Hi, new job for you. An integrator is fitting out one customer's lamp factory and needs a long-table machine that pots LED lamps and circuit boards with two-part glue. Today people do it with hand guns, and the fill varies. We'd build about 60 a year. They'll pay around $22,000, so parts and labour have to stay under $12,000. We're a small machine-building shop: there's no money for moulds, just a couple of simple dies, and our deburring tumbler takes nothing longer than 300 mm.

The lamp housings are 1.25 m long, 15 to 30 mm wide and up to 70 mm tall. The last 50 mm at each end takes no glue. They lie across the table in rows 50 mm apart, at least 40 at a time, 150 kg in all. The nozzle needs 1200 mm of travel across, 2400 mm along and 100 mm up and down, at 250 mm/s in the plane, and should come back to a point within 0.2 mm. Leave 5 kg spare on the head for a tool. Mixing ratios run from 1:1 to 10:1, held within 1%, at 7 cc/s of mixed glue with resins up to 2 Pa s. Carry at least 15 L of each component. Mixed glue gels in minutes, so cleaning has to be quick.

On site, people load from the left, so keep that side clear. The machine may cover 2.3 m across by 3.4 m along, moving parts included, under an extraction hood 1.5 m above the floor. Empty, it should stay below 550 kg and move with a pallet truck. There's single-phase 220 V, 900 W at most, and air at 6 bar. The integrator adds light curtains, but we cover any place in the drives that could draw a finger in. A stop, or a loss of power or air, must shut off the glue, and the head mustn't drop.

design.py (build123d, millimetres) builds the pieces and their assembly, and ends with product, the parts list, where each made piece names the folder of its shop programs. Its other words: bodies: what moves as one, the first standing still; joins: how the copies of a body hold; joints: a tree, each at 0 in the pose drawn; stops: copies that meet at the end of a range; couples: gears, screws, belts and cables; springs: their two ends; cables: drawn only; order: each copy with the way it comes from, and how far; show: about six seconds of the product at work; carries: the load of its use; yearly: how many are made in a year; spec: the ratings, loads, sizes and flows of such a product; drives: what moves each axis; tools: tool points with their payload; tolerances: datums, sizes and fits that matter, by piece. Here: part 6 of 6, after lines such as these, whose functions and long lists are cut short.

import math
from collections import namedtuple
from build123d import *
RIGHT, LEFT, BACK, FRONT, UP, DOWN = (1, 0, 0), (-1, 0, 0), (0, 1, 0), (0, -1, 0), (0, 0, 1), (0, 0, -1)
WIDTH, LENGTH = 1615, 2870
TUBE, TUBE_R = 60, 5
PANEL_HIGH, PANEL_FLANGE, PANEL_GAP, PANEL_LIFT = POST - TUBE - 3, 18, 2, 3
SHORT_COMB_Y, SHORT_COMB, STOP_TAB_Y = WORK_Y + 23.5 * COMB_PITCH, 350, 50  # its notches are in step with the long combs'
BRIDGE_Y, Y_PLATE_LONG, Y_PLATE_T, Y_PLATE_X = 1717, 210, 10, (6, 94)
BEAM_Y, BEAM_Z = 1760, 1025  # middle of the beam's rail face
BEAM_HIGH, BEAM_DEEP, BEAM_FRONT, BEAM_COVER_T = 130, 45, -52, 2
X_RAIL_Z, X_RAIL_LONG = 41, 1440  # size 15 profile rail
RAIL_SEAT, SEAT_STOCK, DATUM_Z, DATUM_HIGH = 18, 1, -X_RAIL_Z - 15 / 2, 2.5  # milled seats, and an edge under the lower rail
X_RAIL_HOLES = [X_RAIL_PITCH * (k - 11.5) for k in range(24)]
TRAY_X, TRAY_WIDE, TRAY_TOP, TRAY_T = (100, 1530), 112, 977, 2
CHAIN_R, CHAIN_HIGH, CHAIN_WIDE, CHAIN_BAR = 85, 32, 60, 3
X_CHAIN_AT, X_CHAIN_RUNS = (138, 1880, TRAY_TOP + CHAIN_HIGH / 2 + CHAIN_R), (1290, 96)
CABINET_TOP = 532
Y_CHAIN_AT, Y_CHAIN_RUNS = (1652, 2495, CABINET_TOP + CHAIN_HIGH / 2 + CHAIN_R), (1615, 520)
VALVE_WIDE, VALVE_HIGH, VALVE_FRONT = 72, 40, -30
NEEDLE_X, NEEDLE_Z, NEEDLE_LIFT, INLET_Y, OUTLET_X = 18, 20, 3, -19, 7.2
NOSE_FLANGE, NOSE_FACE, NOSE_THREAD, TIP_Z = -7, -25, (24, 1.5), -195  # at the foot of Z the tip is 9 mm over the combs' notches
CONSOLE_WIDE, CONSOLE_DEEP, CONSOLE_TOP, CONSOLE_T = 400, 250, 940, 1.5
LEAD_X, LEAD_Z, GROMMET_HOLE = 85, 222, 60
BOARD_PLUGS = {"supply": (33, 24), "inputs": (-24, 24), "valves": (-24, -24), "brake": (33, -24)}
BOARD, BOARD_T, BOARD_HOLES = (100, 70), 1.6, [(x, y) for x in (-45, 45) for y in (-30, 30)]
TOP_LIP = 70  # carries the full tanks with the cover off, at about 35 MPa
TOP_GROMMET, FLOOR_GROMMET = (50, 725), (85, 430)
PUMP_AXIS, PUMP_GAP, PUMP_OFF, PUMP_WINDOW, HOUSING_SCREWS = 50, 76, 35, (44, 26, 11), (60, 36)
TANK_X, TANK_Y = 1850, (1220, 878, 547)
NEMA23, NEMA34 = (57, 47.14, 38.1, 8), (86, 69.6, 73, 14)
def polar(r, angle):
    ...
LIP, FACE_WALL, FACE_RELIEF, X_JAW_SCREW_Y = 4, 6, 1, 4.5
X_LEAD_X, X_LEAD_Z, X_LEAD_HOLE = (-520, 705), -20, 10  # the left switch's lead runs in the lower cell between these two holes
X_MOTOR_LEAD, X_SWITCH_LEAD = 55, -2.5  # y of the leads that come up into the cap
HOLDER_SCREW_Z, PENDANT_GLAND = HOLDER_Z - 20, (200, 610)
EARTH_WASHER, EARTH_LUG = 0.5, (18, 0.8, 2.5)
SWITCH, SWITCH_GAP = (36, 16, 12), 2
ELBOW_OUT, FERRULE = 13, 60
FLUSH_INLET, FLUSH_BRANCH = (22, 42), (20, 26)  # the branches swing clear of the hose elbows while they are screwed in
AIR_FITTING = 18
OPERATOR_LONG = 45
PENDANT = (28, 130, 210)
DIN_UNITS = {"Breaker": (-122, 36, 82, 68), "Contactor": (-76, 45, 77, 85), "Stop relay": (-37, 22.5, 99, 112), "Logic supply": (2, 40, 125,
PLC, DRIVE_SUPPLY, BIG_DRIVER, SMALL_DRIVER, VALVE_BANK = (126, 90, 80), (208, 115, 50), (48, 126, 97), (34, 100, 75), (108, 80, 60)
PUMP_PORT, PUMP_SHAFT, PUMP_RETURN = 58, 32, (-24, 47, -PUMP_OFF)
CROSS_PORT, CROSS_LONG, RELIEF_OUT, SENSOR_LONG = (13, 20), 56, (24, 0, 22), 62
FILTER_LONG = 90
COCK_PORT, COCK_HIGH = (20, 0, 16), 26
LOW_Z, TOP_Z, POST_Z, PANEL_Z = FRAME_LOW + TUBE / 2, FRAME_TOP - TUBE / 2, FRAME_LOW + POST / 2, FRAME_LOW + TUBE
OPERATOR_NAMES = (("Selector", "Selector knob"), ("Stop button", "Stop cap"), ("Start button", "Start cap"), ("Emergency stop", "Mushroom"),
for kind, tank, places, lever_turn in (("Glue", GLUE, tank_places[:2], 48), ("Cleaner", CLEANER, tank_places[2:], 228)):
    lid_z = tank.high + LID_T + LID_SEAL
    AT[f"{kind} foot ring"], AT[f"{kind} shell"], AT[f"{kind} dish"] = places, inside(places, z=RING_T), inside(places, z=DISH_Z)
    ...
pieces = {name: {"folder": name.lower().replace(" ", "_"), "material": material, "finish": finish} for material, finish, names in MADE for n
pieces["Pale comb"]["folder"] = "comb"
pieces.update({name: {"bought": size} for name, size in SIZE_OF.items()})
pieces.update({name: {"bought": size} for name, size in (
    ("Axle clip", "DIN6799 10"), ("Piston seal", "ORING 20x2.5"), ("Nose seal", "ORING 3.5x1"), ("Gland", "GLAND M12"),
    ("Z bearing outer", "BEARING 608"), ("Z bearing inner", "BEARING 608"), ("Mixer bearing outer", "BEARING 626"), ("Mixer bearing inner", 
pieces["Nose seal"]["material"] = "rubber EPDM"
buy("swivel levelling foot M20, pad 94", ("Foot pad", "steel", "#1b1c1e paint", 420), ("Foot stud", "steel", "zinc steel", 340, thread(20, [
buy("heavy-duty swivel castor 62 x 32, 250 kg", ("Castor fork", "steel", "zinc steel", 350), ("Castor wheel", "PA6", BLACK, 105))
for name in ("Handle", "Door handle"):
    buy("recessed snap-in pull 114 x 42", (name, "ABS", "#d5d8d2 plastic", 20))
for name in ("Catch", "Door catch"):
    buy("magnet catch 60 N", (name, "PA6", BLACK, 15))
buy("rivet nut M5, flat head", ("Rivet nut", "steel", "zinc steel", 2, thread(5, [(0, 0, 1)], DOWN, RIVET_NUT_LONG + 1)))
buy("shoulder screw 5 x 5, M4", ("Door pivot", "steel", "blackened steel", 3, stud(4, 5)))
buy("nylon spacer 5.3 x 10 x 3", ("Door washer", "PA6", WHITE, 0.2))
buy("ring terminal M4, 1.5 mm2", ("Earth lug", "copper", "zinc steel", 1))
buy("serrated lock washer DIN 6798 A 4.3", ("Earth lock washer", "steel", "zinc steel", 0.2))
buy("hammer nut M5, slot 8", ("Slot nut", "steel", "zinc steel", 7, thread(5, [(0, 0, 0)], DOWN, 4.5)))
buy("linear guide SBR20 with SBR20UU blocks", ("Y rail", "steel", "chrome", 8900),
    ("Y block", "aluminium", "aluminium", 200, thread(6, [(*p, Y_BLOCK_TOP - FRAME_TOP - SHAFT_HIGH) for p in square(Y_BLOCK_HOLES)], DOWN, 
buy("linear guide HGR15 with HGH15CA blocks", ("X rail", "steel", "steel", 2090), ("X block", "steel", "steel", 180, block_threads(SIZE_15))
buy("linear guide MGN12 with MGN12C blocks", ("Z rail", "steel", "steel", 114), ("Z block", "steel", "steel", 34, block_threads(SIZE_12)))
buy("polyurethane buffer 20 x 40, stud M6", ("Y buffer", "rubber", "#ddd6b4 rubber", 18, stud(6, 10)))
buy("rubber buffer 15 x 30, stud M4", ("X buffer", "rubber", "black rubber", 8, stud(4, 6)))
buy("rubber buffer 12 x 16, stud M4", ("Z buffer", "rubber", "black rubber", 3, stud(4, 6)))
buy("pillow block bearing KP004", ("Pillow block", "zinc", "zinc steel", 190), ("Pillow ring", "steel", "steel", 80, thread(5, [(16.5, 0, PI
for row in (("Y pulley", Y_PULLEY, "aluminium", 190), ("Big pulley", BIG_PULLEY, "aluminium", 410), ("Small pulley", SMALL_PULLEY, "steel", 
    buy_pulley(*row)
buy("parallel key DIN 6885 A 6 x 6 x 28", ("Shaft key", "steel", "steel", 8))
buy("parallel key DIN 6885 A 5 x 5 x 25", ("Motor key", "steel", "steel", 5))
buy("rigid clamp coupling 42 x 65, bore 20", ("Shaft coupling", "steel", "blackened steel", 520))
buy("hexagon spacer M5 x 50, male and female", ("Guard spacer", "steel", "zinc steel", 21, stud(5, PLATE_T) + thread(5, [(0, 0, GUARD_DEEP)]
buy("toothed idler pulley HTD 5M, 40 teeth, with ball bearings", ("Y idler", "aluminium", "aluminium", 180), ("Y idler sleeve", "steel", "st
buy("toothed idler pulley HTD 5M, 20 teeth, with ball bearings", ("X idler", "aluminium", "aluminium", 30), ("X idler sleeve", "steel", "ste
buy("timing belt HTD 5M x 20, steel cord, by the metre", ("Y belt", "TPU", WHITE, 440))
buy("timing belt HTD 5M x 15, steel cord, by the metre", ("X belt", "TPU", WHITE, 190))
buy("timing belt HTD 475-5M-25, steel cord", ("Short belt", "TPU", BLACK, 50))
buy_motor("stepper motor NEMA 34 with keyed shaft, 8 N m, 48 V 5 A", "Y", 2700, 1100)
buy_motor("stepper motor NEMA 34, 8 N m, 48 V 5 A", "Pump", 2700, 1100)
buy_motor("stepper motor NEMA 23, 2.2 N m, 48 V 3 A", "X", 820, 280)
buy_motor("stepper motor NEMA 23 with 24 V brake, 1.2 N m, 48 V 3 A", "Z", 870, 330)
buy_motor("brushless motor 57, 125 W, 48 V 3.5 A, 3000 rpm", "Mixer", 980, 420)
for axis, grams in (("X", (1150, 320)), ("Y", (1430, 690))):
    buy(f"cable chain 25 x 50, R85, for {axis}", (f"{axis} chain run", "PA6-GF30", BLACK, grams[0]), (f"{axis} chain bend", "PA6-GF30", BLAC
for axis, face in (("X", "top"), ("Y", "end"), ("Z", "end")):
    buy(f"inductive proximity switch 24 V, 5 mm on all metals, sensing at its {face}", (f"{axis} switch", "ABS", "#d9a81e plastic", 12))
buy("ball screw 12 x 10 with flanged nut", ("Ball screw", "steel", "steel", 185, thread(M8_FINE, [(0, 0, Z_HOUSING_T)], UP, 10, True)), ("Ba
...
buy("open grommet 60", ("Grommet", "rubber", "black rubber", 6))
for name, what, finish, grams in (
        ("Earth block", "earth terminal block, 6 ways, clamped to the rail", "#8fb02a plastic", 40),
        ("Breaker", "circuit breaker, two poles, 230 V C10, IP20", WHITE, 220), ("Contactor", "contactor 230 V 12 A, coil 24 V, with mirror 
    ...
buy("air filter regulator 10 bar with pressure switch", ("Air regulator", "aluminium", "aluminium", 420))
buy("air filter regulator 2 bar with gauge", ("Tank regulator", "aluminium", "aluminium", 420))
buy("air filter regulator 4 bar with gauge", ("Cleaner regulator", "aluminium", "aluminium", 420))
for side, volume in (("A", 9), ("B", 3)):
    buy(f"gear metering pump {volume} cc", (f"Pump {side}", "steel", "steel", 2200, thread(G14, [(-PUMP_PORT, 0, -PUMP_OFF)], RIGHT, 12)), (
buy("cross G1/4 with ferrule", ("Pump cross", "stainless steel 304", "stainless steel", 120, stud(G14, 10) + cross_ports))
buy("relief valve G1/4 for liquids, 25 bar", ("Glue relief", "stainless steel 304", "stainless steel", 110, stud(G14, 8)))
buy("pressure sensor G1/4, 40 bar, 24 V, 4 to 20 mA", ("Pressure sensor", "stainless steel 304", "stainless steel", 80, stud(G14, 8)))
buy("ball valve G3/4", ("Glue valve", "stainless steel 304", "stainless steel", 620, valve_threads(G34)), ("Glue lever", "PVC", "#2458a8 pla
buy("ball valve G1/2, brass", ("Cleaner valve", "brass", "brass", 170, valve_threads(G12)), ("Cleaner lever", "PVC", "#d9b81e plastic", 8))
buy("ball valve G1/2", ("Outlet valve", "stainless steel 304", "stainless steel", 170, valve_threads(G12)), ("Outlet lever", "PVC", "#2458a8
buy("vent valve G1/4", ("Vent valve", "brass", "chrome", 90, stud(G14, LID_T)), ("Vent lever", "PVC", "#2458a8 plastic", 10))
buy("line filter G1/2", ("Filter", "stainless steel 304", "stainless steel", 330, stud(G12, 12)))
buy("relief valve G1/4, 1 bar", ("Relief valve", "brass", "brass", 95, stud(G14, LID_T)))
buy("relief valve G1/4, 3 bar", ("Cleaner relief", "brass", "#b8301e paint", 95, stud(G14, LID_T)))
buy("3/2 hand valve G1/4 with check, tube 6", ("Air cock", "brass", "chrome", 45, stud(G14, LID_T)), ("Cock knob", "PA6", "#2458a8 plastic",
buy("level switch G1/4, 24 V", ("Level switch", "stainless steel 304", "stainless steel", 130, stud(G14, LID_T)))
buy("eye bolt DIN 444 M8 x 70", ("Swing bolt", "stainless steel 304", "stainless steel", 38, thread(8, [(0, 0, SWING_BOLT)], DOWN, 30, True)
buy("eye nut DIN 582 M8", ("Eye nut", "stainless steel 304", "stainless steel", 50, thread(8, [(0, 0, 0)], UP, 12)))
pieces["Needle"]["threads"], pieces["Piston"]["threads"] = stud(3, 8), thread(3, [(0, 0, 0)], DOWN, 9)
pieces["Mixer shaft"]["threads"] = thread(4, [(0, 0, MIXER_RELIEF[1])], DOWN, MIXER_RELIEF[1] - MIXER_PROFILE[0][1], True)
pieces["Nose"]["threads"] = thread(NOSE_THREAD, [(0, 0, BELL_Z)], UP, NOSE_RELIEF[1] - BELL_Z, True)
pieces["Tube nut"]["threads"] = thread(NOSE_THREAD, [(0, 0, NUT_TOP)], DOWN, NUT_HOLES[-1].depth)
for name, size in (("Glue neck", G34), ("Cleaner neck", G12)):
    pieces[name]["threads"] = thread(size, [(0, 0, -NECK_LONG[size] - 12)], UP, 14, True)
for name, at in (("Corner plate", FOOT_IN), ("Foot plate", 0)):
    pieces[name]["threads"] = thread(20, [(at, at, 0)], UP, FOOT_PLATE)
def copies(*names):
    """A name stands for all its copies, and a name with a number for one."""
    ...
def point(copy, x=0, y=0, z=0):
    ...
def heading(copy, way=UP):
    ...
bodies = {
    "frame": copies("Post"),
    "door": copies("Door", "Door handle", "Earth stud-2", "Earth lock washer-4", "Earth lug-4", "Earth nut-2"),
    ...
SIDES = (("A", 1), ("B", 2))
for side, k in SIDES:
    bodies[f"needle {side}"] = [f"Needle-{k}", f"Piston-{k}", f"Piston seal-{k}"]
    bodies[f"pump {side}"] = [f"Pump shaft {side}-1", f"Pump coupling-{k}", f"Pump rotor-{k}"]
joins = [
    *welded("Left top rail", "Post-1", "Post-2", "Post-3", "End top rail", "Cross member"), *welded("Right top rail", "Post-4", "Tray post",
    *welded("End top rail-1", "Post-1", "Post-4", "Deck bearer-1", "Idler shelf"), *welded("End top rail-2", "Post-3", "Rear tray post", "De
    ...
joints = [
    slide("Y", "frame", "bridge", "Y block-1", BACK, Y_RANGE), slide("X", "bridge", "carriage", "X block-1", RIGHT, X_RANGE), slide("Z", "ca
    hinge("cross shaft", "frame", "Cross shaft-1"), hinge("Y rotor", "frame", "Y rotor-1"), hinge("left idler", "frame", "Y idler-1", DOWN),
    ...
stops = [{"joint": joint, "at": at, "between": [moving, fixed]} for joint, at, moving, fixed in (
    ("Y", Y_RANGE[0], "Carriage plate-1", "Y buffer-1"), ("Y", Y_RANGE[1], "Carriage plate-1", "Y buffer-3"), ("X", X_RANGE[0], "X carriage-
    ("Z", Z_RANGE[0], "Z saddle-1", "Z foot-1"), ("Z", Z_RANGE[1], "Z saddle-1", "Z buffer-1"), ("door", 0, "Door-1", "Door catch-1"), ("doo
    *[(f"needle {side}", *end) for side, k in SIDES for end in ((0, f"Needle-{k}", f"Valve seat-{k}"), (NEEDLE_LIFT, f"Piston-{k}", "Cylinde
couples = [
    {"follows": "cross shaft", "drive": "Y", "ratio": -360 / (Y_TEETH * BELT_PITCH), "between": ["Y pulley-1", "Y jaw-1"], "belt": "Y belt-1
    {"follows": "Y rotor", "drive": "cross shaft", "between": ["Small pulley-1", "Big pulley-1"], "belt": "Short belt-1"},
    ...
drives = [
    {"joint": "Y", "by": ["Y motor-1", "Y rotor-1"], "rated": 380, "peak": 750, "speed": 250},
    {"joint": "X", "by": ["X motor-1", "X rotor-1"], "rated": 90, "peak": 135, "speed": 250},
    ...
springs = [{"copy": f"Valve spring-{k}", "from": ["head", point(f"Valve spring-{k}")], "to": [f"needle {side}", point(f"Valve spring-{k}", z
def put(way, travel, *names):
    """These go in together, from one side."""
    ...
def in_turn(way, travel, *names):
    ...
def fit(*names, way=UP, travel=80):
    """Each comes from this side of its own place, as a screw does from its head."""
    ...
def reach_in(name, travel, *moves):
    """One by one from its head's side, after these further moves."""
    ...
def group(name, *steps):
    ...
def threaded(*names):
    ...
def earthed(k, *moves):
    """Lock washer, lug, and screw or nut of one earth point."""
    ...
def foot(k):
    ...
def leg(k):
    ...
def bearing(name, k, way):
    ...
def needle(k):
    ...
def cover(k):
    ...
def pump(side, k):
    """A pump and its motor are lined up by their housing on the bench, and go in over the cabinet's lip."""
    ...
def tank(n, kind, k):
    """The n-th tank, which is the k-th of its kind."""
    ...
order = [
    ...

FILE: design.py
    *put(UP, 50, "Y rail"), *fit("Y rail screw", travel=14), *put(BACK, LENGTH - BRIDGE_Y + 100, "Y block-1", "Y block-3"), *put(BACK, LENGTH - BRIDGE_Y, "Y block-2", "Y block-4"),
    # Deck
    *group("deck", put(UP, 50, "Deck"), put(UP, 50, "Nip guard")), *in_turn(UP, 50, "Rivet nut", "@deck", "Work rail", "Deck screw", "Comb", "Pale comb"), *fit("Comb screw", travel=25),
    *put(UP, 140, "Waste cup"), *in_turn(FRONT, SHORT_COMB_Y + SHORT_COMB, "Slot nut-2", "Slot nut-1", "Slot nut-3"),
    *put(LEFT, 30, "Short comb", "Stop tab"), *fit("Slot screw", travel=25), *fit("Rail cap", way=FRONT), *fit("Rail cap screw"),
    *put(UP, 80, "End block"), *fit("End block screw", "Y buffer"),
    # Bridge
    *group("bridge", put(UP, 50, "Beam"), put(FRONT, 70, "X rail"), fit("X rail screw", "X switch", "X switch screw"), put(LEFT, 300, "X block-2", "X block-4"), put(LEFT, 200, "X block-1", "X block-3"),
           fit("Beam dowel", travel=20),
           group("X carriage", put(UP, 50, "X carriage"), put(BACK, 30, "X clamp"), fit("X clamp screw", "Rib dowel", travel=20), put(BACK, 40, "X jaw"), fit("X jaw screw", "X flag nut", "X flag")),
           put(FRONT, 80, "@X carriage"), fit("X block screw"),
           group("left end", put(UP, 50, "Left upright"), put(RIGHT, 30, "Idler fork"), fit("Fork screw", "X buffer-1", travel=30), put(UP, 40, "X idler", "X idler sleeve"), put(BACK, 40, "Fork pin")),
           put(LEFT, 80, "@left end"),
           group("right end", put(UP, 50, "Right upright"), fit("X buffer-2", travel=30)), put(RIGHT, 80, "@right end"), fit("Beam screw", "Upright dowel", travel=30),
           *[leg(k) + put(DOWN, 30, f"@leg {k}") for k in (1, 2)], fit("Upright screw"),
           put(RIGHT, 30, "X motor bracket"), fit("X bracket screw"), put(BACK, 60, "X motor", "X rotor"), fit("X motor screw", "X motor nut", travel=100), put(FRONT, 40, "X pulley"), fit("X set screw"),
           threaded("X belt"), put(BACK, 30, "X tray"), fit("X tray screw")),
    *put(UP, 120, "@bridge"), *fit(*copies("Y block screw"), travel=25), *threaded("Y belt"),
    *group("cap", put(UP, 50, "Cap band"), put(FRONT, 30, "Cap cheek-1"), put(BACK, 30, "Cap cheek-2"), put(DOWN, 30, "Cap floor")), *put(RIGHT, 200, "@cap"), *fit("Cap screw"),
    # Z unit
    *group("Z base", put(UP, 50, "Z base"), put(FRONT, 30, "Z rail"), fit("Z rail screw")), *put(FRONT, 50, "@Z base"), *fit("Rib screw"),
    *put(DOWN, 115, "Z block-2", "Z block-4"), *put(DOWN, 80, "Z block-1", "Z block-3"),
    *group("Z screw", put(UP, 50, "Ball screw", "Ball nut"), put(DOWN, 130, "Z saddle"), fit("Nut screw", "Slide dowel", travel=30),
           group("Z housing", put(UP, 50, "Z housing"), bearing("Z", 2, DOWN), put(UP, 40, "Z spacer"), bearing("Z", 3, UP), fit("Z buffer")), put(UP, 70, "@Z housing"), put(UP, 40, "Lock nut")),
    *put(FRONT, 80, "@Z screw"), *fit("Saddle screw", "Z housing screw"),
    *group("Z foot", put(UP, 50, "Z foot"), bearing("Z", 1, UP)), *put(DOWN, 30, "@Z foot"), *fit("Z foot screw", travel=30),
    *in_turn(UP, 50, "Z coupling", "Z motor plate", "Z plate screw"), *put(UP, 50, "Z motor", "Z rotor"), *fit("Z motor screw", "Z switch", "Z switch screw", travel=100),
    *put(FRONT, 60, "Z cover"), *fit("Z cover screw"),
    *put(LEFT, 30, "Z flag"), *fit("Z flag screw", travel=20),
    # Head
    *group("head", put(UP, 50, "Manifold"), in_turn(FRONT, 40, "Valve seat", "Glue seal", "Cylinder dowel"),
           group("mixer", put(UP, 50, "Motor stand"), bearing("Mixer", 1, DOWN), bearing("Mixer", 2, UP), put(DOWN, 70, "Mixer shaft"), in_turn(UP, 70, "Mixer spacer", "Mixer coupling"),
                 put(UP, 50, "Mixer motor", "Mixer rotor"), fit("Mixer motor screw", travel=130), put(FRONT, 30, "Mixer cover"), fit("Mixer cover screw", travel=30)),
           put(UP, 90, "@mixer"), fit("Stand screw"), group("nose", put(UP, 50, "Nose"), in_turn(DOWN, 20, "Shaft bush", "Shaft seal")),
           in_turn(DOWN, 50, "Nose seal", "@nose", "Nose screw", "Mixing element"), in_turn(DOWN, 200, "Mixing tube", "Tube nut"),
           group("cylinder", put(UP, 50, "Cylinder block"), put(BACK, 20, "Air seal"), *[needle(k) + put(FRONT, 80, f"@needle {k}") for k in (1, 2)]),
           put(FRONT, 40, "@cylinder"), in_turn(FRONT, 80, "Valve spring", "Cylinder cap", "Cylinder screw"), fit("Air fitting", "Hose elbow", "Flush check", travel=20), put(RIGHT, 20, "Flush valve", "Flush knob"),
           put(BACK, 30, "Slide plate"), fit("Manifold screw")),
    *put(FRONT, 50, "@head"), *fit("Slide screw"), *put(LEFT, WIDTH, "Beam cover"), *fit("Front screw"),
    *put(UP, 250, "X chain run", "X chain bend"), {"put": ["Chain bracket-1"], "path": [[0, 8, 0], [100, 0, 0]]}, *fit("Chain bracket screw", "X run screw", "X bend screw", "X run nut", "X bend nut", travel=25),
    # Panels
    *[{"put": [copy], "path": [[0, 0, PANEL_LIFT - 0.5], heading(copy, (0, -100, 0))]} for copy in copies("Side panel", "End panel")], *fit(*copies("Handle")[:8], way=FRONT),
    # Console
    *group("console", put(UP, 50, "Console body"), put(DOWN, 30, "Console floor"), put(BACK, 260, "Door bar"), put(UP, 30, "Console hood"), fit("Desk lug"), put(UP, 60, "Front lug"), put(BACK, 30, "Console back"), put(BACK, 30, "Standoff", "Earth stud-1")),
    *put(RIGHT, 100, "@console"), *fit("Console bolt", travel=20), *earthed(3, (0, 0, 900)),
    *group("backplate", put(UP, 50, "Backplate"), put(BACK, 20, "Board standoff", "Backplate nut"), earthed(1), fit("DIN rail", "DIN screw", "PLC", "Drive supply", "Big driver", "Small driver", "Mixer driver"),
           fit("Unit screw", "Output board", "Board screw", *DIN_UNITS, "Grommet-1", travel=130)),
    {"put": ["@backplate"], "path": [[0, -30, 0], [0, 0, 800]]}, *fit("Backplate screw", travel=20), *put(FRONT, 30, "Fan"), *fit("Fan screw", "Mains inlet", "Inlet screw", "Inlet nut", travel=40), *put(FRONT, 40, "Inlet boot"),
    *put(RIGHT, 50, "Pendant holder"), *fit("Holder screw", "Holder nut", "Gland", "Gland nut", travel=20), *put(UP, 120, "Pendant"),
    *put(DOWN, 30, "Door catch"), *fit("Door catch screw", travel=30), {"put": ["Door washer-1"], "path": [[0, 0, 10], [0, -40, 0]]},
    *group("door leaf", put(UP, 50, "Door"), put(DOWN, 20, "Earth stud-2"), earthed(4, (0, 40, 0))), *put(FRONT, 50, "@door leaf"), *reach_in("Door pivot", 15, (30, 60, 0), (0, 0, 800)), *put(FRONT, 30, "Door handle"),
    *group("desk", put(UP, 50, "Desk"), put(UP, 20, "Earth stud-3"), earthed(5), put(heading("Touchscreen-1"), 50, "Touchscreen", "Screen glass"), fit("Screen clamp", way=DOWN), fit("Screen screw"),
           fit("Legend plate"), *[put(heading(f"{name}-1"), 60, name, *cap) for name, *cap in OPERATOR_NAMES], fit("Operator nut")),
    *put(UP, 150, "@desk"), *fit("Desk screw"),
    # Tank cabinet
    *group("cabinet", put(UP, 50, "Cabinet top"), fit("Tank nut", "Top lip nut", travel=20),
           group("cabinet floor", put(UP, 50, "Cabinet floor"), fit("Bank nut", "Low lip nut", travel=20), put(DOWN, 20, "Earth stud-4")), put(DOWN, 30, "@cabinet floor"),
           put(FRONT, 30, "Cabinet end-1"), group("cabinet end", put(UP, 50, "Cabinet end-2"), fit("Regulator nut")), put(BACK, 30, "@cabinet end"),
           put(DOWN, 30, "Foot plate-3", "Foot plate-4"), foot(7), foot(8)),
    *put(RIGHT, 450, "@cabinet"), *fit("Cabinet bolt", travel=20), *earthed(6, (300, 0, 0)), *put(BACK, 30, "Grommet-2", "Grommet-3"), *put(UP, 30, "Grommet-4", "Grommet-5"),
    *pump("A", 1), *pump("B", 2), *put(UP, 50, "Valve bank"), *fit("Bank screw", "Air regulator", "Tank regulator", "Cleaner regulator", "Regulator screw"),
    *put(RIGHT, 100, "Y tray"), *fit("Y tray screw"), {"put": copies("Y chain run", "Y chain bend"), "path": [[0, 0, 22], [300, 0, 0]]}, *put(RIGHT, 200, "Chain arm"),
    *fit("Arm screw", "Y run screw", "Y bend screw", "Y bend nut", travel=25), *reach_in("Y run nut", TOP_LIP + 15, (420, 0, 0)),
    {"put": ["Low panel-1"], "path": [[0, 0, PANEL_LIFT - 0.5], [100, 0, 0]]}, *fit(*copies("Handle")[8:], way=FRONT),
    # The right track cover lifts off its end blocks and draws out to the rear, under the chain arm
    *cover(2), {"put": ["@cover 2"], "path": [[0, 0, 80], [0, 300, 0], [11, 0, 0], [0, LENGTH, 0]]}, *fit("Cover screw", "Tab screw", travel=20),
    *tank(1, "Glue", 1), *tank(2, "Glue", 2), *tank(3, "Cleaner", 1),
    *put(RIGHT, 30, "Cabinet cover"), *fit("Cabinet screw"), *cover(1), {"put": ["@cover 1"], "path": [[0, 0, 50], [0, -LENGTH, 0]]},
]


def station(body, at, way):
    return [body, [round(u, 1) for u in at], [round(u, 3) + 0 for u in Vector(way).normalized()]]


def laid(body, d, *corners):
    """Straight runs with bends of four diameters where there is room."""
    p = [Vector(c) for c in corners]
    out = [station(body, p[0], p[1] - p[0])]
    for before, corner, after in zip(p, p[1:], p[2:]):
        a, b = corner - before, after - corner
        room = min(a.length * (0.9 if before is p[0] else 0.48), b.length * (0.9 if after is p[-1] else 0.48))
        reach = min(room, max(6, 4 * d * math.tan(math.radians(a.get_angle(b) / 2))))
        out += [station(body, corner - a.normalized() * reach, a), station(body, corner + b.normalized() * reach, b)]
    return [*out, station(body, p[-1], p[-1] - p[-2])]


# The trunk from the cabinet's top through both chains: body, middle, heading, and the way across its two rows of six lanes
YX, YY, YZ = Y_CHAIN_AT
XX, XY, XZ = X_CHAIN_AT
RISER_Y, GROMMET_X = YY - Y_CHAIN_RUNS[1] - 34, WIDTH + TOP_GROMMET[0]
TRUNK_R = 48  # the glue hoses, on the inner row, bend at four diameters or more
TRUNK = [
    ("frame", (GROMMET_X, TOP_GROMMET[1], CABINET_TOP), UP, RIGHT), ("frame", (GROMMET_X - 3, TOP_GROMMET[1] + TRUNK_R, CABINET_TOP + TRUNK_R), BACK, RIGHT),
    ("frame", (YX, YY - Y_CHAIN_RUNS[0] - 10, YZ - CHAIN_R), BACK, RIGHT),
    ("bridge", (YX, YY, YZ - CHAIN_R), BACK, RIGHT), ("bridge", (YX, YY + CHAIN_R, YZ), UP, RIGHT), ("bridge", (YX, YY, YZ + CHAIN_R), FRONT, RIGHT),
    ("bridge", (YX, RISER_Y + TRUNK_R, YZ + CHAIN_R), FRONT, RIGHT), ("bridge", (YX, RISER_Y, YZ + CHAIN_R + TRUNK_R), UP, RIGHT),
    ("bridge", (YX, RISER_Y + 4, 840), UP, (1, 1, 0)), ("bridge", (YX, RISER_Y + 8, XZ - CHAIN_R - 60), UP, BACK),
    ("bridge", (YX - 55, RISER_Y - 30, XZ - CHAIN_R), (-1, -0.7, 0), (-0.7, 1, 0)), ("bridge", (TRAY_X[1], XY, XZ - CHAIN_R), LEFT, BACK),
    ("bridge", (XX + X_CHAIN_RUNS[0], XY, XZ - CHAIN_R), LEFT, BACK),
    ("carriage", (XX, XY, XZ - CHAIN_R), LEFT, BACK), ("carriage", (XX - CHAIN_R, XY, XZ), UP, BACK), ("carriage", (XX, XY, XZ + CHAIN_R), RIGHT, BACK),
    ("carriage", (XX + X_CHAIN_RUNS[1], XY, XZ + CHAIN_R), RIGHT, BACK),
]
TO_RISER, TO_X_BEND, LANE, ROW = 9, 15, 8, 6


def trunk(lane, row, end=None):
    out = []
    for body, middle, ahead, across in TRUNK[:end]:
        ahead, across = Vector(ahead).normalized(), Vector(across).normalized()
        out.append(station(body, Vector(middle) + across * LANE * (lane - 2.5) + ahead.cross(across) * ROW * row, ahead))
    return out


def up_to_trunk(d, start, lane, row, end=None):
    """From these corners in the cabinet into a lane."""
    stations = trunk(lane, row, end)
    x, y, z = stations[0][1]
    return laid("frame", d, *start, (x, y, start[-1][2]), (x, y, z - 30)) + stations


UNIT_SIZE = {"PLC": PLC, "Drive supply": DRIVE_SUPPLY, "Big driver": BIG_DRIVER, "Small driver": SMALL_DRIVER, "Mixer driver": SMALL_DRIVER,
             **{name: (wide, high - 24, deep) for name, (_, wide, high, deep) in DIN_UNITS.items()}}


def terminal(copy, u=0, v=-1):
    """A place on a unit's front, as parts of its half width and half height."""
    wide, high, deep = UNIT_SIZE[copy.rsplit("-", 1)[0]]
    return point(copy, u * (wide / 2 - 6), v * (high / 2 - 10), deep)


def plug(name):
    return point("Output board-1", *BOARD_PLUGS[name], BOARD_T + 9)


def forward(at, y):
    return at[0], y, at[2]


def lead_out(start, slot, y=70):
    """From a terminal through its own place in the console's grommet."""
    x, z = WIDTH + LEAD_X + 9 * (slot % 4 - 1.5), LEAD_Z + 9 * (slot // 4 - 1.5)
    return [start, forward(start, y), (x, y, z), (x, CONSOLE_DEEP + 70, z)]


def under_frame(slot, k):
    """On through the cabinet's floor, to the inside of the right sills."""
    x, y, inner = WIDTH + FLOOR_GROMMET[0], FLOOR_GROMMET[1] + 10 * k, WIDTH - TUBE - 40 + 10 * k
    return [(x, y, LEAD_Z + 9 * (slot // 4 - 1.5)), (x, y, 70), (inner, y, 70), (inner, y, PANEL_Z + 8)]


def arch(copy, *corners, body="head"):
    """Free loop from the X chain's end; it falls into a fitting from above."""
    return [station("carriage", at, way) for at, way in corners] + [station(body, Vector(copy) + Vector(0, 0, 25), DOWN), station(body, copy, DOWN)]


CORD, SIGNAL, AIR_TUBE, BRAID, EARTH = "black rubber", "grey rubber", "white rubber", "#b9bcb4 rubber", "#8fb02a rubber"
cables = []


def cable(d, finish, *runs):
    cables.append({"d": d, "finish": finish, "through": [stop for run in runs for stop in run]})


def wire(d, finish, start, end, y):
    cable(d, finish, laid("frame", d, start, forward(start, y), forward(end, y), end))


# Rails:  220 V, 4 A: inlet with switch and fuse, breaker; on to the logic supply, and through the contactor to the drive supply.
#         Earth: inlet to the backplate and its rail; from the earth block to the frame, the cabinet, the console, its door and its desk.
#         48 V, 15 A: drive supply, terminal strip, six drivers.   24 V, 5 A: logic supply, terminal strip; PLC, screen, fan, safety relay, and through this the output board.
# Stop:   both contacts of the emergency stop go to the safety relay, which drops the contactor with the 48 V, and the output board;
#         the Z brake closes, the air valves vent, and springs shut the needles. The relay's signal contact tells the PLC, which drops its program and outputs.
#         Releasing the mushroom starts nothing: the relay resets only through the start button's second contact and the contactor's mirror contact.
#         The PLC then frees the brake when the Z driver is ready, and homes the axes at a second press of start.
# Motors: Y, pump A and pump B, 5 A each: big drivers 1 to 3 (7 A), 4 x 1 mm2.   X and Z, 3 A: small drivers 1 and 2 (4.2 A), 4 x 0.75 mm2.
#         Mixer, 3.5 A, with its Hall sensors: mixer driver (8 A), 3 x 1 + 5 x 0.14 mm2.   The PLC sends pulses to the stepper drivers and 0 to 10 V to the mixer's, and reads each one's ready contact.
# Output board: Z brake 0.3 A, 2 cores; valves A, B, solvent and air blow 0.13 A each, 5 cores.
# PLC inputs, 3 cores each: two Y, two X and one Z switch, two level switches, the air pressure switch; selector, start, stop, the safety relay; the screen and the pendant by serial leads.
# PLC analogue inputs, 2 cores each: the two glue pressures. Over 24 bar (a blockage), or a fall while dosing (a stalled or dry pump), stops both pumps.
inlet, strip = point("Mains inlet-1", z=-28), [terminal("Terminal strip-1", k / 3.5 - 1, v) for v in (1, -1) for k in range(8)]
wire(6, CORD, inlet, terminal("Breaker-1", 0, 1), 100)
plate_lug, frame_lug, back_lug, door_lug, desk_lug, cabinet_lug = ([point(lug, EARTH_LUG[0] + u, 0, EARTH_LUG[2]) for u in (20, 0)] for lug in copies("Earth lug"))
earth, earths = point("Mains inlet-1", 0, -12, -28), [terminal("Earth block-1", 0, k / 2 - 1) for k in range(5)]
cable(3, EARTH, laid("frame", 3, earth, forward(earth, 60), forward(plate_lug[0], 60), *plate_lug))
way = under_frame(17, 2)
cable(3, EARTH, laid("frame", 3, *lead_out(earths[0], 17, 44), *way[:-1], (*way[-1][:2], LOW_Z), *frame_lug))
start = lead_out(earths[1], 18, 50)
cable(3, EARTH, laid("frame", 3, *start, (cabinet_lug[0][0], *start[-1][1:]), *cabinet_lug))
cable(3, EARTH, laid("frame", 3, earths[2], forward(earths[2], 56), forward(back_lug[0], 56), *back_lug))
cable(3, EARTH, laid("frame", 3, earths[3], forward(earths[3], 26), (door_lug[0][0], 26, 480), (door_lug[0][0], 26, 400)),
      [station("door", Vector(door_lug[0]) + Vector(0, 6, 30), DOWN), station("door", door_lug[1], LEFT)])
cable(3, EARTH, laid("frame", 3, earths[4], forward(earths[4], 108), (desk_lug[0][0], 108, 730), (*desk_lug[0][:2], 800), *desk_lug))
wire(4, CORD, terminal("Breaker-1", -1), terminal("Logic supply-1"), 92)
wire(4, CORD, terminal("Breaker-1", 1), terminal("Contactor-1", 0, 1), 120)
wire(5, CORD, terminal("Contactor-1"), terminal("Drive supply-1", -1), 52)
wire(6, CORD, terminal("Drive supply-1", 1), strip[15], 48)
wire(4, CORD, terminal("Logic supply-1", 0, 1), strip[0], 95)
wire(3, SIGNAL, terminal("Stop relay-1", 0, 1), terminal("Contactor-1", 1, 0), 100)
wire(3, SIGNAL, terminal("Stop relay-1", 0, -0.6), terminal("Contactor-1", 1, -0.6), 96)  # reset loop, from the mirror contact
wire(3, SIGNAL, terminal("Stop relay-1", 0, 0), terminal("PLC-1", -0.7, 1), 104)  # signal contact
for k, driver in enumerate(copies("Big driver", "Small driver", "Mixer driver")):
    wire(4, CORD, strip[9 + k], terminal(driver, 0, 0), 84 + 4 * (k % 3))
    wire(3, SIGNAL, terminal("PLC-1", k / 5), terminal(driver, 0, 1), 100 + 4 * (k % 3))
for k, (start, end) in enumerate(((strip[1], terminal("Stop relay-1")), (strip[2], terminal("PLC-1", 1, 1)), (terminal("Stop relay-1", 0, 0.6), plug("supply")))):
    wire(3, SIGNAL, start, end, 80 - 4 * k)
wire(4, SIGNAL, terminal("PLC-1", 1, 0), plug("inputs"), 112)
fan = point("Fan-1", 0, -40, 12)
cable(3, CORD, laid("frame", 3, strip[4], forward(strip[4], 100), (fan[0], 100, 770), (*fan[:2], 770), fan))
DESK_LEADS = [("Emergency stop", 5, OPERATOR_LONG, terminal("Stop relay-1", 0, 0.3), terminal("Stop relay-1", 0, -0.3)),
              *[(name, 5, OPERATOR_LONG, terminal("PLC-1", 0.2 * k, 1), terminal("Terminal strip-1", 0.4 + 0.3 * k, 0)) for k, name in enumerate(("Selector", "Stop button", "Start button"))],
              ("Start button", 8.5, OPERATOR_LONG, terminal("Stop relay-1", 0, 0.8), terminal("Contactor-1", -1, 0)),  # reset loop
              ("Touchscreen", 30, 30, terminal("PLC-1", -0.4, 1), strip[5])]
for k, (name, apart, deep, *starts) in enumerate(DESK_LEADS):
    for at, start in zip((-apart, apart), starts):
        back, y = point(f"{name}-1", at, 0, -deep - 25), 66 + 5 * k
        cable(3, SIGNAL, laid("frame", 3, start, forward(start, y), (back[0], y, 715), back, point(f"{name}-1", at, 0, -deep)))
cable(3, SIGNAL, laid("frame", 3, point("Service socket-1", z=-25), point("Service socket-1", z=-110), point("Touchscreen-1", -60, 40, -70), point("Touchscreen-1", -60, 40, -30)))
port, pendant = terminal("PLC-1", 0.7, 1), point("Pendant-1", PENDANT[0] / 2, PENDANT[1] / 2, 40)
cable(5, CORD, laid("frame", 5, port, forward(port, 106), (WIDTH + CONSOLE_WIDE - 45, 106, PENDANT_GLAND[1]), point("Gland-1", z=-45), point("Gland-1", z=42), (*point("Gland-1", z=42)[:2], pendant[2]),
                    point("Pendant-1", PENDANT[0] / 2, PENDANT[1] / 2 + 25, 40), pendant))

# In the cabinet and under the table
plc_inputs = [terminal("PLC-1", -1 + 0.12 * k) for k in range(8)]
y_motor = point("Y motor-1", 0, NEMA34[0] / 2, -90)
way = under_frame(0, 0)
cable(7, CORD, laid("frame", 7, *lead_out(terminal("Big driver-1"), 0, 40), *way, (way[-1][0], LENGTH - TUBE - 8, way[-1][2]), (y_motor[0], LENGTH - TUBE - 8, way[-1][2]), (*y_motor[:2], 400), y_motor))
for k in (1, 2):
    way, end = under_frame(k, 2 * k - 3), point(f"Y switch-{k}", SWITCH[0] - 2, 0, SWITCH[2])
    cable(3, SIGNAL, laid("frame", 3, *lead_out(plc_inputs[k - 1], k), *way, (way[-1][0], end[1], way[-1][2]), (way[-1][0], *end[1:]), end))
    motor = point(f"Pump motor-{k}", NEMA34[0] / 2, 0, -90)
    start = lead_out(terminal(f"Big driver-{k + 1}"), 4 * k - 1, 40 + 8 * k)
    cable(7, CORD, laid("frame", 7, *start, (1730 + 10 * k, motor[1], start[-1][2]), (1765, *motor[1:]), motor))
    start, top = lead_out(plc_inputs[k + 1], 4 * k, 74), point(f"Level switch-{k}", z=10)
    x, y, down = GROMMET_X + 8 * k - 12, TOP_GROMMET[1] - 18, (top[0], TANK_Y[k - 1] - 171)
    beside = [(1696, y, 565), (1696, y + 60, 545), (1696, down[1], 545), (*down, 545)] if k == 1 else [(*down, 565)]
    cable(4, SIGNAL, laid("frame", 4, *start, (x, y, start[-1][2]), (x, y, 565), *beside, (*down, top[2] + 22), (*top[:2], top[2] + 22), top))
    start, end, behind = lead_out(terminal("PLC-1", -0.3 * k, 0), k - 4, 86), point(f"Pressure sensor-{k}", z=SENSOR_LONG), point(f"Pressure sensor-{k}", z=SENSOR_LONG + 25)
    cable(4, SIGNAL, laid("frame", 4, *start, (start[-1][0], behind[1], start[-1][2]), behind, end))
start, bank = lead_out(plug("valves"), 11, 62), point("Valve bank-1", -VALVE_BANK[0] / 2, -20, 40)
cable(5, CORD, laid("frame", 5, *start, (1760, *bank[1:]), bank))
start, rear = lead_out(plc_inputs[4], 12, 78), point("Grommet-3")
switch = point("Air regulator-1", 20, -10, 26)
cable(3, SIGNAL, laid("frame", 3, *start, (rear[0] - 8, rear[1] - 60, rear[2]), (rear[0] - 8, switch[1], rear[2]), (rear[0] - 8, *switch[1:]), switch))

# Air, solvent and glue; the works' air line goes to the air regulator. The glue tanks are run at 0.5 bar, and the solvent at 2.5 bar from a regulator of its own.
# Over the waste cup the head is flushed through both outlets, by turns with solvent and with air at 5 bar, and then blown dry.
ports = [point("Valve bank-1", x, y, VALVE_BANK[2]) for y in (22, -18) for x in (-25, 0, 25)]
air = point("Air regulator-1", 20, 10, 26)
cable(6, AIR_TUBE, laid("frame", 6, air, (rear[0] + 6, *air[1:]), (rear[0] + 6, air[1], rear[2]), (rear[0] + 6, rear[1] - 70, rear[2]), (rear[0] + 6, 800, 300), (*ports[3][:2], 300), ports[3]))
cable(6, AIR_TUBE, laid("frame", 6, point("Air regulator-1", -20, 0, 26), point("Tank regulator-1", 20, 0, 26)))
air, feed = point("Air regulator-1", -20, -12, 26), point("Cleaner regulator-1", 20, 0, 26)
cable(6, AIR_TUBE, laid("frame", 6, air, (air[0] + 40, *air[1:]), (air[0] + 40, *feed[1:]), feed))
for k, feed in enumerate((point("Tank regulator-1", -20, 8, 26), point("Tank regulator-1", -20, 0, 26), point("Cleaner regulator-1", -20, 0, 26))):
    cock, x = point(f"Air cock-{k + 1}", *COCK_PORT), 2004
    cable(6, AIR_TUBE, laid("frame", 6, feed, (x, *feed[1:]), (x, feed[1], 556 - 7 * k), (x, cock[1], 556 - 7 * k), (x, *cock[1:]), cock))
solvent = point("Filter-3", z=FILTER_LONG)
cable(6, AIR_TUBE, laid("frame", 6, solvent, (*solvent[:2], 280), (*ports[5][:2], 280), ports[5]))
hoses = []
for side, k in SIDES:
    cable(20, BRAID, laid("frame", 20, point(f"Filter-{k}", z=FILTER_LONG), point(f"Pump {side}-1", 0, PUMP_PORT, -PUMP_OFF)))
    relieved = point(f"Glue relief-{k}", *RELIEF_OUT)
    cable(8, BRAID, [station("frame", relieved, UP), station("frame", Vector(relieved) + Vector(-38, 18, 92), (-0.25, 1, 0.55)),
                     station("frame", Vector(relieved) + Vector(-22, 69, 80), (0.75, 0.4, -1)), station("frame", point(f"Pump {side}-1", *PUMP_RETURN), RIGHT)])
    hoses.append([point(f"Pump cross-{k}", z=CROSS_LONG), point(f"Pump cross-{k}", z=CROSS_LONG + 60), point(f"Pump cross-{k}", 200 + 12 * k, 0, CROSS_LONG + 60)])

# Through the chains
elbows = [point(f"Hose elbow-{k}", FERRULE, 0, ELBOW_OUT) for k in (1, 2)]
out_of_bend = polar(CHAIN_R + ROW, 160)
cable(10, BRAID, up_to_trunk(10, hoses[0], 0, 1, TO_X_BEND),
      arch(elbows[0], ((XX + out_of_bend[0], XY - 2.5 * LANE, XZ + out_of_bend[1]), (0.36, 0, 1)), ((88, 1855, 1207), (0.3, -0.2, 1)), ((114, 1750, 1322), (0.3, -1, 0))))
cable(10, BRAID, up_to_trunk(10, hoses[1], 5, 1), arch(elbows[1], ((420, 1800, 1215), (0.5, -1, 0.5)), ((405, 1680, 1272), (-0.8, -0.7, 0))))

flush = point("Flush valve-1", FLUSH_INLET[0], 0, FLUSH_INLET[1])
cable(6, AIR_TUBE, up_to_trunk(6, [ports[2], (*ports[2][:2], 330)], 4, 1), arch(flush, ((365, 1800, 1215), (0.2, -1, 0.5)), ((348, 1690, 1265), (-0.4, -1, 0))))
branch = [((VALVE_WIDE / 2 + FLUSH_BRANCH[1], 0, NEEDLE_Z + FLUSH_BRANCH[0]), UP), ((45, -3, 57), (-1, -0.6, 0.2)), ((35, -20, 58), FRONT), ((21, -34, 58), LEFT)]
branch += [((-x, y, z), (u, -v, -w)) for (x, y, z), (u, v, w) in branch[::-1]]
cable(4, AIR_TUBE, [station("head", point("Manifold-1", *at), way) for at, way in branch])
for k, (lane, over) in enumerate(((2, (262, 1578, 1250)), (3, (285, 1590, 1230)))):
    fitting = point(f"Air fitting-{k + 1}", z=AIR_FITTING)
    cable(4, AIR_TUBE, up_to_trunk(4, [ports[k], (*ports[k][:2], 350 - 8 * k)], lane, 1), arch(fitting, ((320 + 10 * k, 1795, 1215), (0, -1, 0.5)), ((312 + 10 * k, 1690, 1262 - 8 * k), (-0.3, -1, 0)), (over, (-1, -0.3, -0.7))))
mixer, z_motor, brake, z_switch = point("Mixer motor-1", NEMA23[0] / 2, 0, -30), point("Z motor-1", NEMA23[0] / 2, 0, -25), point("Z motor-1", NEMA23[0] / 2, 0, -70), point("Z switch-1", SWITCH[0], 0, 6)
cable(7, CORD, up_to_trunk(7, lead_out(terminal("Mixer driver-1"), 15, 30), 3, -1), [station("carriage", (318, 1780, 1170), FRONT), station("head", (305, 1665, 1205), (0, -1, 0.3)), station("head", mixer, LEFT)])
cable(7, CORD, up_to_trunk(7, lead_out(terminal("Small driver-2"), 14, 38), 2, -1), [station("carriage", (298, 1790, 1180), (0, -1, 0.3)), station("carriage", (290, 1725, 1203), (0, -1, 0.1)), station("carriage", z_motor, LEFT)])
cable(4, CORD, up_to_trunk(4, lead_out(plug("brake"), 10, 58), 1, 1), [station("carriage", (284, 1800, 1210), (0, -1, 0.6)), station("carriage", (278, 1715, 1250), FRONT), station("carriage", brake, LEFT)])
cable(3, SIGNAL, up_to_trunk(3, lead_out(plc_inputs[5], 9, 66), 1, -1),
      [station("carriage", (268, 1825, 1160), FRONT), station("carriage", (225, 1760, 1165), (-1, -0.5, 0)), station("carriage", (174, 1705, 1168), FRONT), station("carriage", z_switch, DOWN)])
x_motor = point("X motor-1", 0, -NEMA23[0] / 2, -X_MOTOR_LEAD)
cable(7, CORD, up_to_trunk(7, lead_out(terminal("Small driver-1"), 13, 46), 0, -1, TO_RISER),
      [station("bridge", (1678, 1930, 895), (0.4, -0.5, 1)), station("bridge", (1676, 1895, 924), (-0.5, -1, 0.2)), station("bridge", (1640, 1842, 930), (-0.7, -1, 0.3)),
       station("bridge", (*x_motor[:2], 958), UP), station("bridge", x_motor, UP)])
through_beam = [point("Beam-1", x + s * X_LEAD_HOLE / 5, y, X_LEAD_Z) for x, s in zip(X_LEAD_X[::-1], (-1, 1)) for y in (BEAM_DEEP / 2, X_SWITCH_LEAD)[::s]]
for k, z, way in ((1, BEAM_Z + X_LEAD_Z, through_beam), (2, BEAM_Z - 12, [])):
    end, y = point(f"X switch-{k}", SWITCH[0] - 6, (-1) ** k * SWITCH[1] / 2, 2.5), BEAM_Y + X_SWITCH_LEAD
    cable(3, SIGNAL, up_to_trunk(3, lead_out(plc_inputs[5 + k], 4 + k, 82), 3 + k, -1, TO_RISER),
          [station("bridge", (1680, 1925, 908 + 4 * k), (0.2, -0.7, 1)), station("bridge", (1660, 1865, 934 + 4 * k), (-0.7, -1, 0)), station("bridge", (1600 + 5 * k, 1785, 924), (-1, -1, 0))],
          laid("bridge", 3, (1570 + 5 * k, y, 950), (1570 + 5 * k, y, z), *way, (end[0] + 25, y, z), end))

show = [
    {"move": {"Y": -500, "X": 500, "Z": 50}, "seconds": 2},
    {"move": {"Z": -40, "needle A": NEEDLE_LIFT, "needle B": NEEDLE_LIFT}, "seconds": 0.5},
    {"move": {"Y": -1100, "mixer": 2880, "pump A": 720, "pump B": 540}, "seconds": 2.4, "steady": True},
    {"move": {"Z": 50, "needle A": 0, "needle B": 0}, "seconds": 0.5},
    {"move": {"Y": -700, "X": 1000}, "seconds": 2},
]

# The beam's rail holes are cut in the set-up of their seats, and take 0.2 of the screws' 0.5 mm of room
SEAT_POSITION = 0.2
tolerances = {"Beam": {"general": "ISO 2768-mK", "datums": [[0, 0, -X_RAIL_Z], [0, -DATUM_HIGH / 2, DATUM_Z]],
                       "features": [{"at": [x, FACE_WALL / 2, s * X_RAIL_Z], "d": 4, "position": SEAT_POSITION} for s in (-1, 1) for x in X_RAIL_HOLES]}}

product = {
    "name": "Long-table two-part glue potting gantry", "yearly": 60,
    "pieces": pieces, "bodies": bodies, "joins": joins, "joints": joints, "stops": stops, "couples": couples, "drives": drives, "springs": springs, "cables": cables, "order": order, "show": show,
    "tolerances": tolerances,
    "tools": [{"on": "Mixing tube-1", "at": point("Mixing tube-1", z=TIP_Z), "payload_kg": 5}],
    "carries": [{"on": copies("Work rail"), "newtons": 1500}, {"on": copies("Glue dish"), "newtons": 600}, {"on": copies("Cleaner dish"), "newtons": 50}],
    "spec": {"grams": 400000, "size": [2015, 2870, 1300], "volts": 220, "watts": 900,
             "flows": [{"of": "epoxy resin", "bar": 8, "in": point(f"Hose elbow-{k}", FERRULE - 3, 0, ELBOW_OUT), "out": point("Mixing tube-1", z=TIP_Z + 4),
                        "open": {f"needle {side}": NEEDLE_LIFT}, "shut": {f"needle {side}": 0}, "bore": 2} for side, k in SIDES]},
}
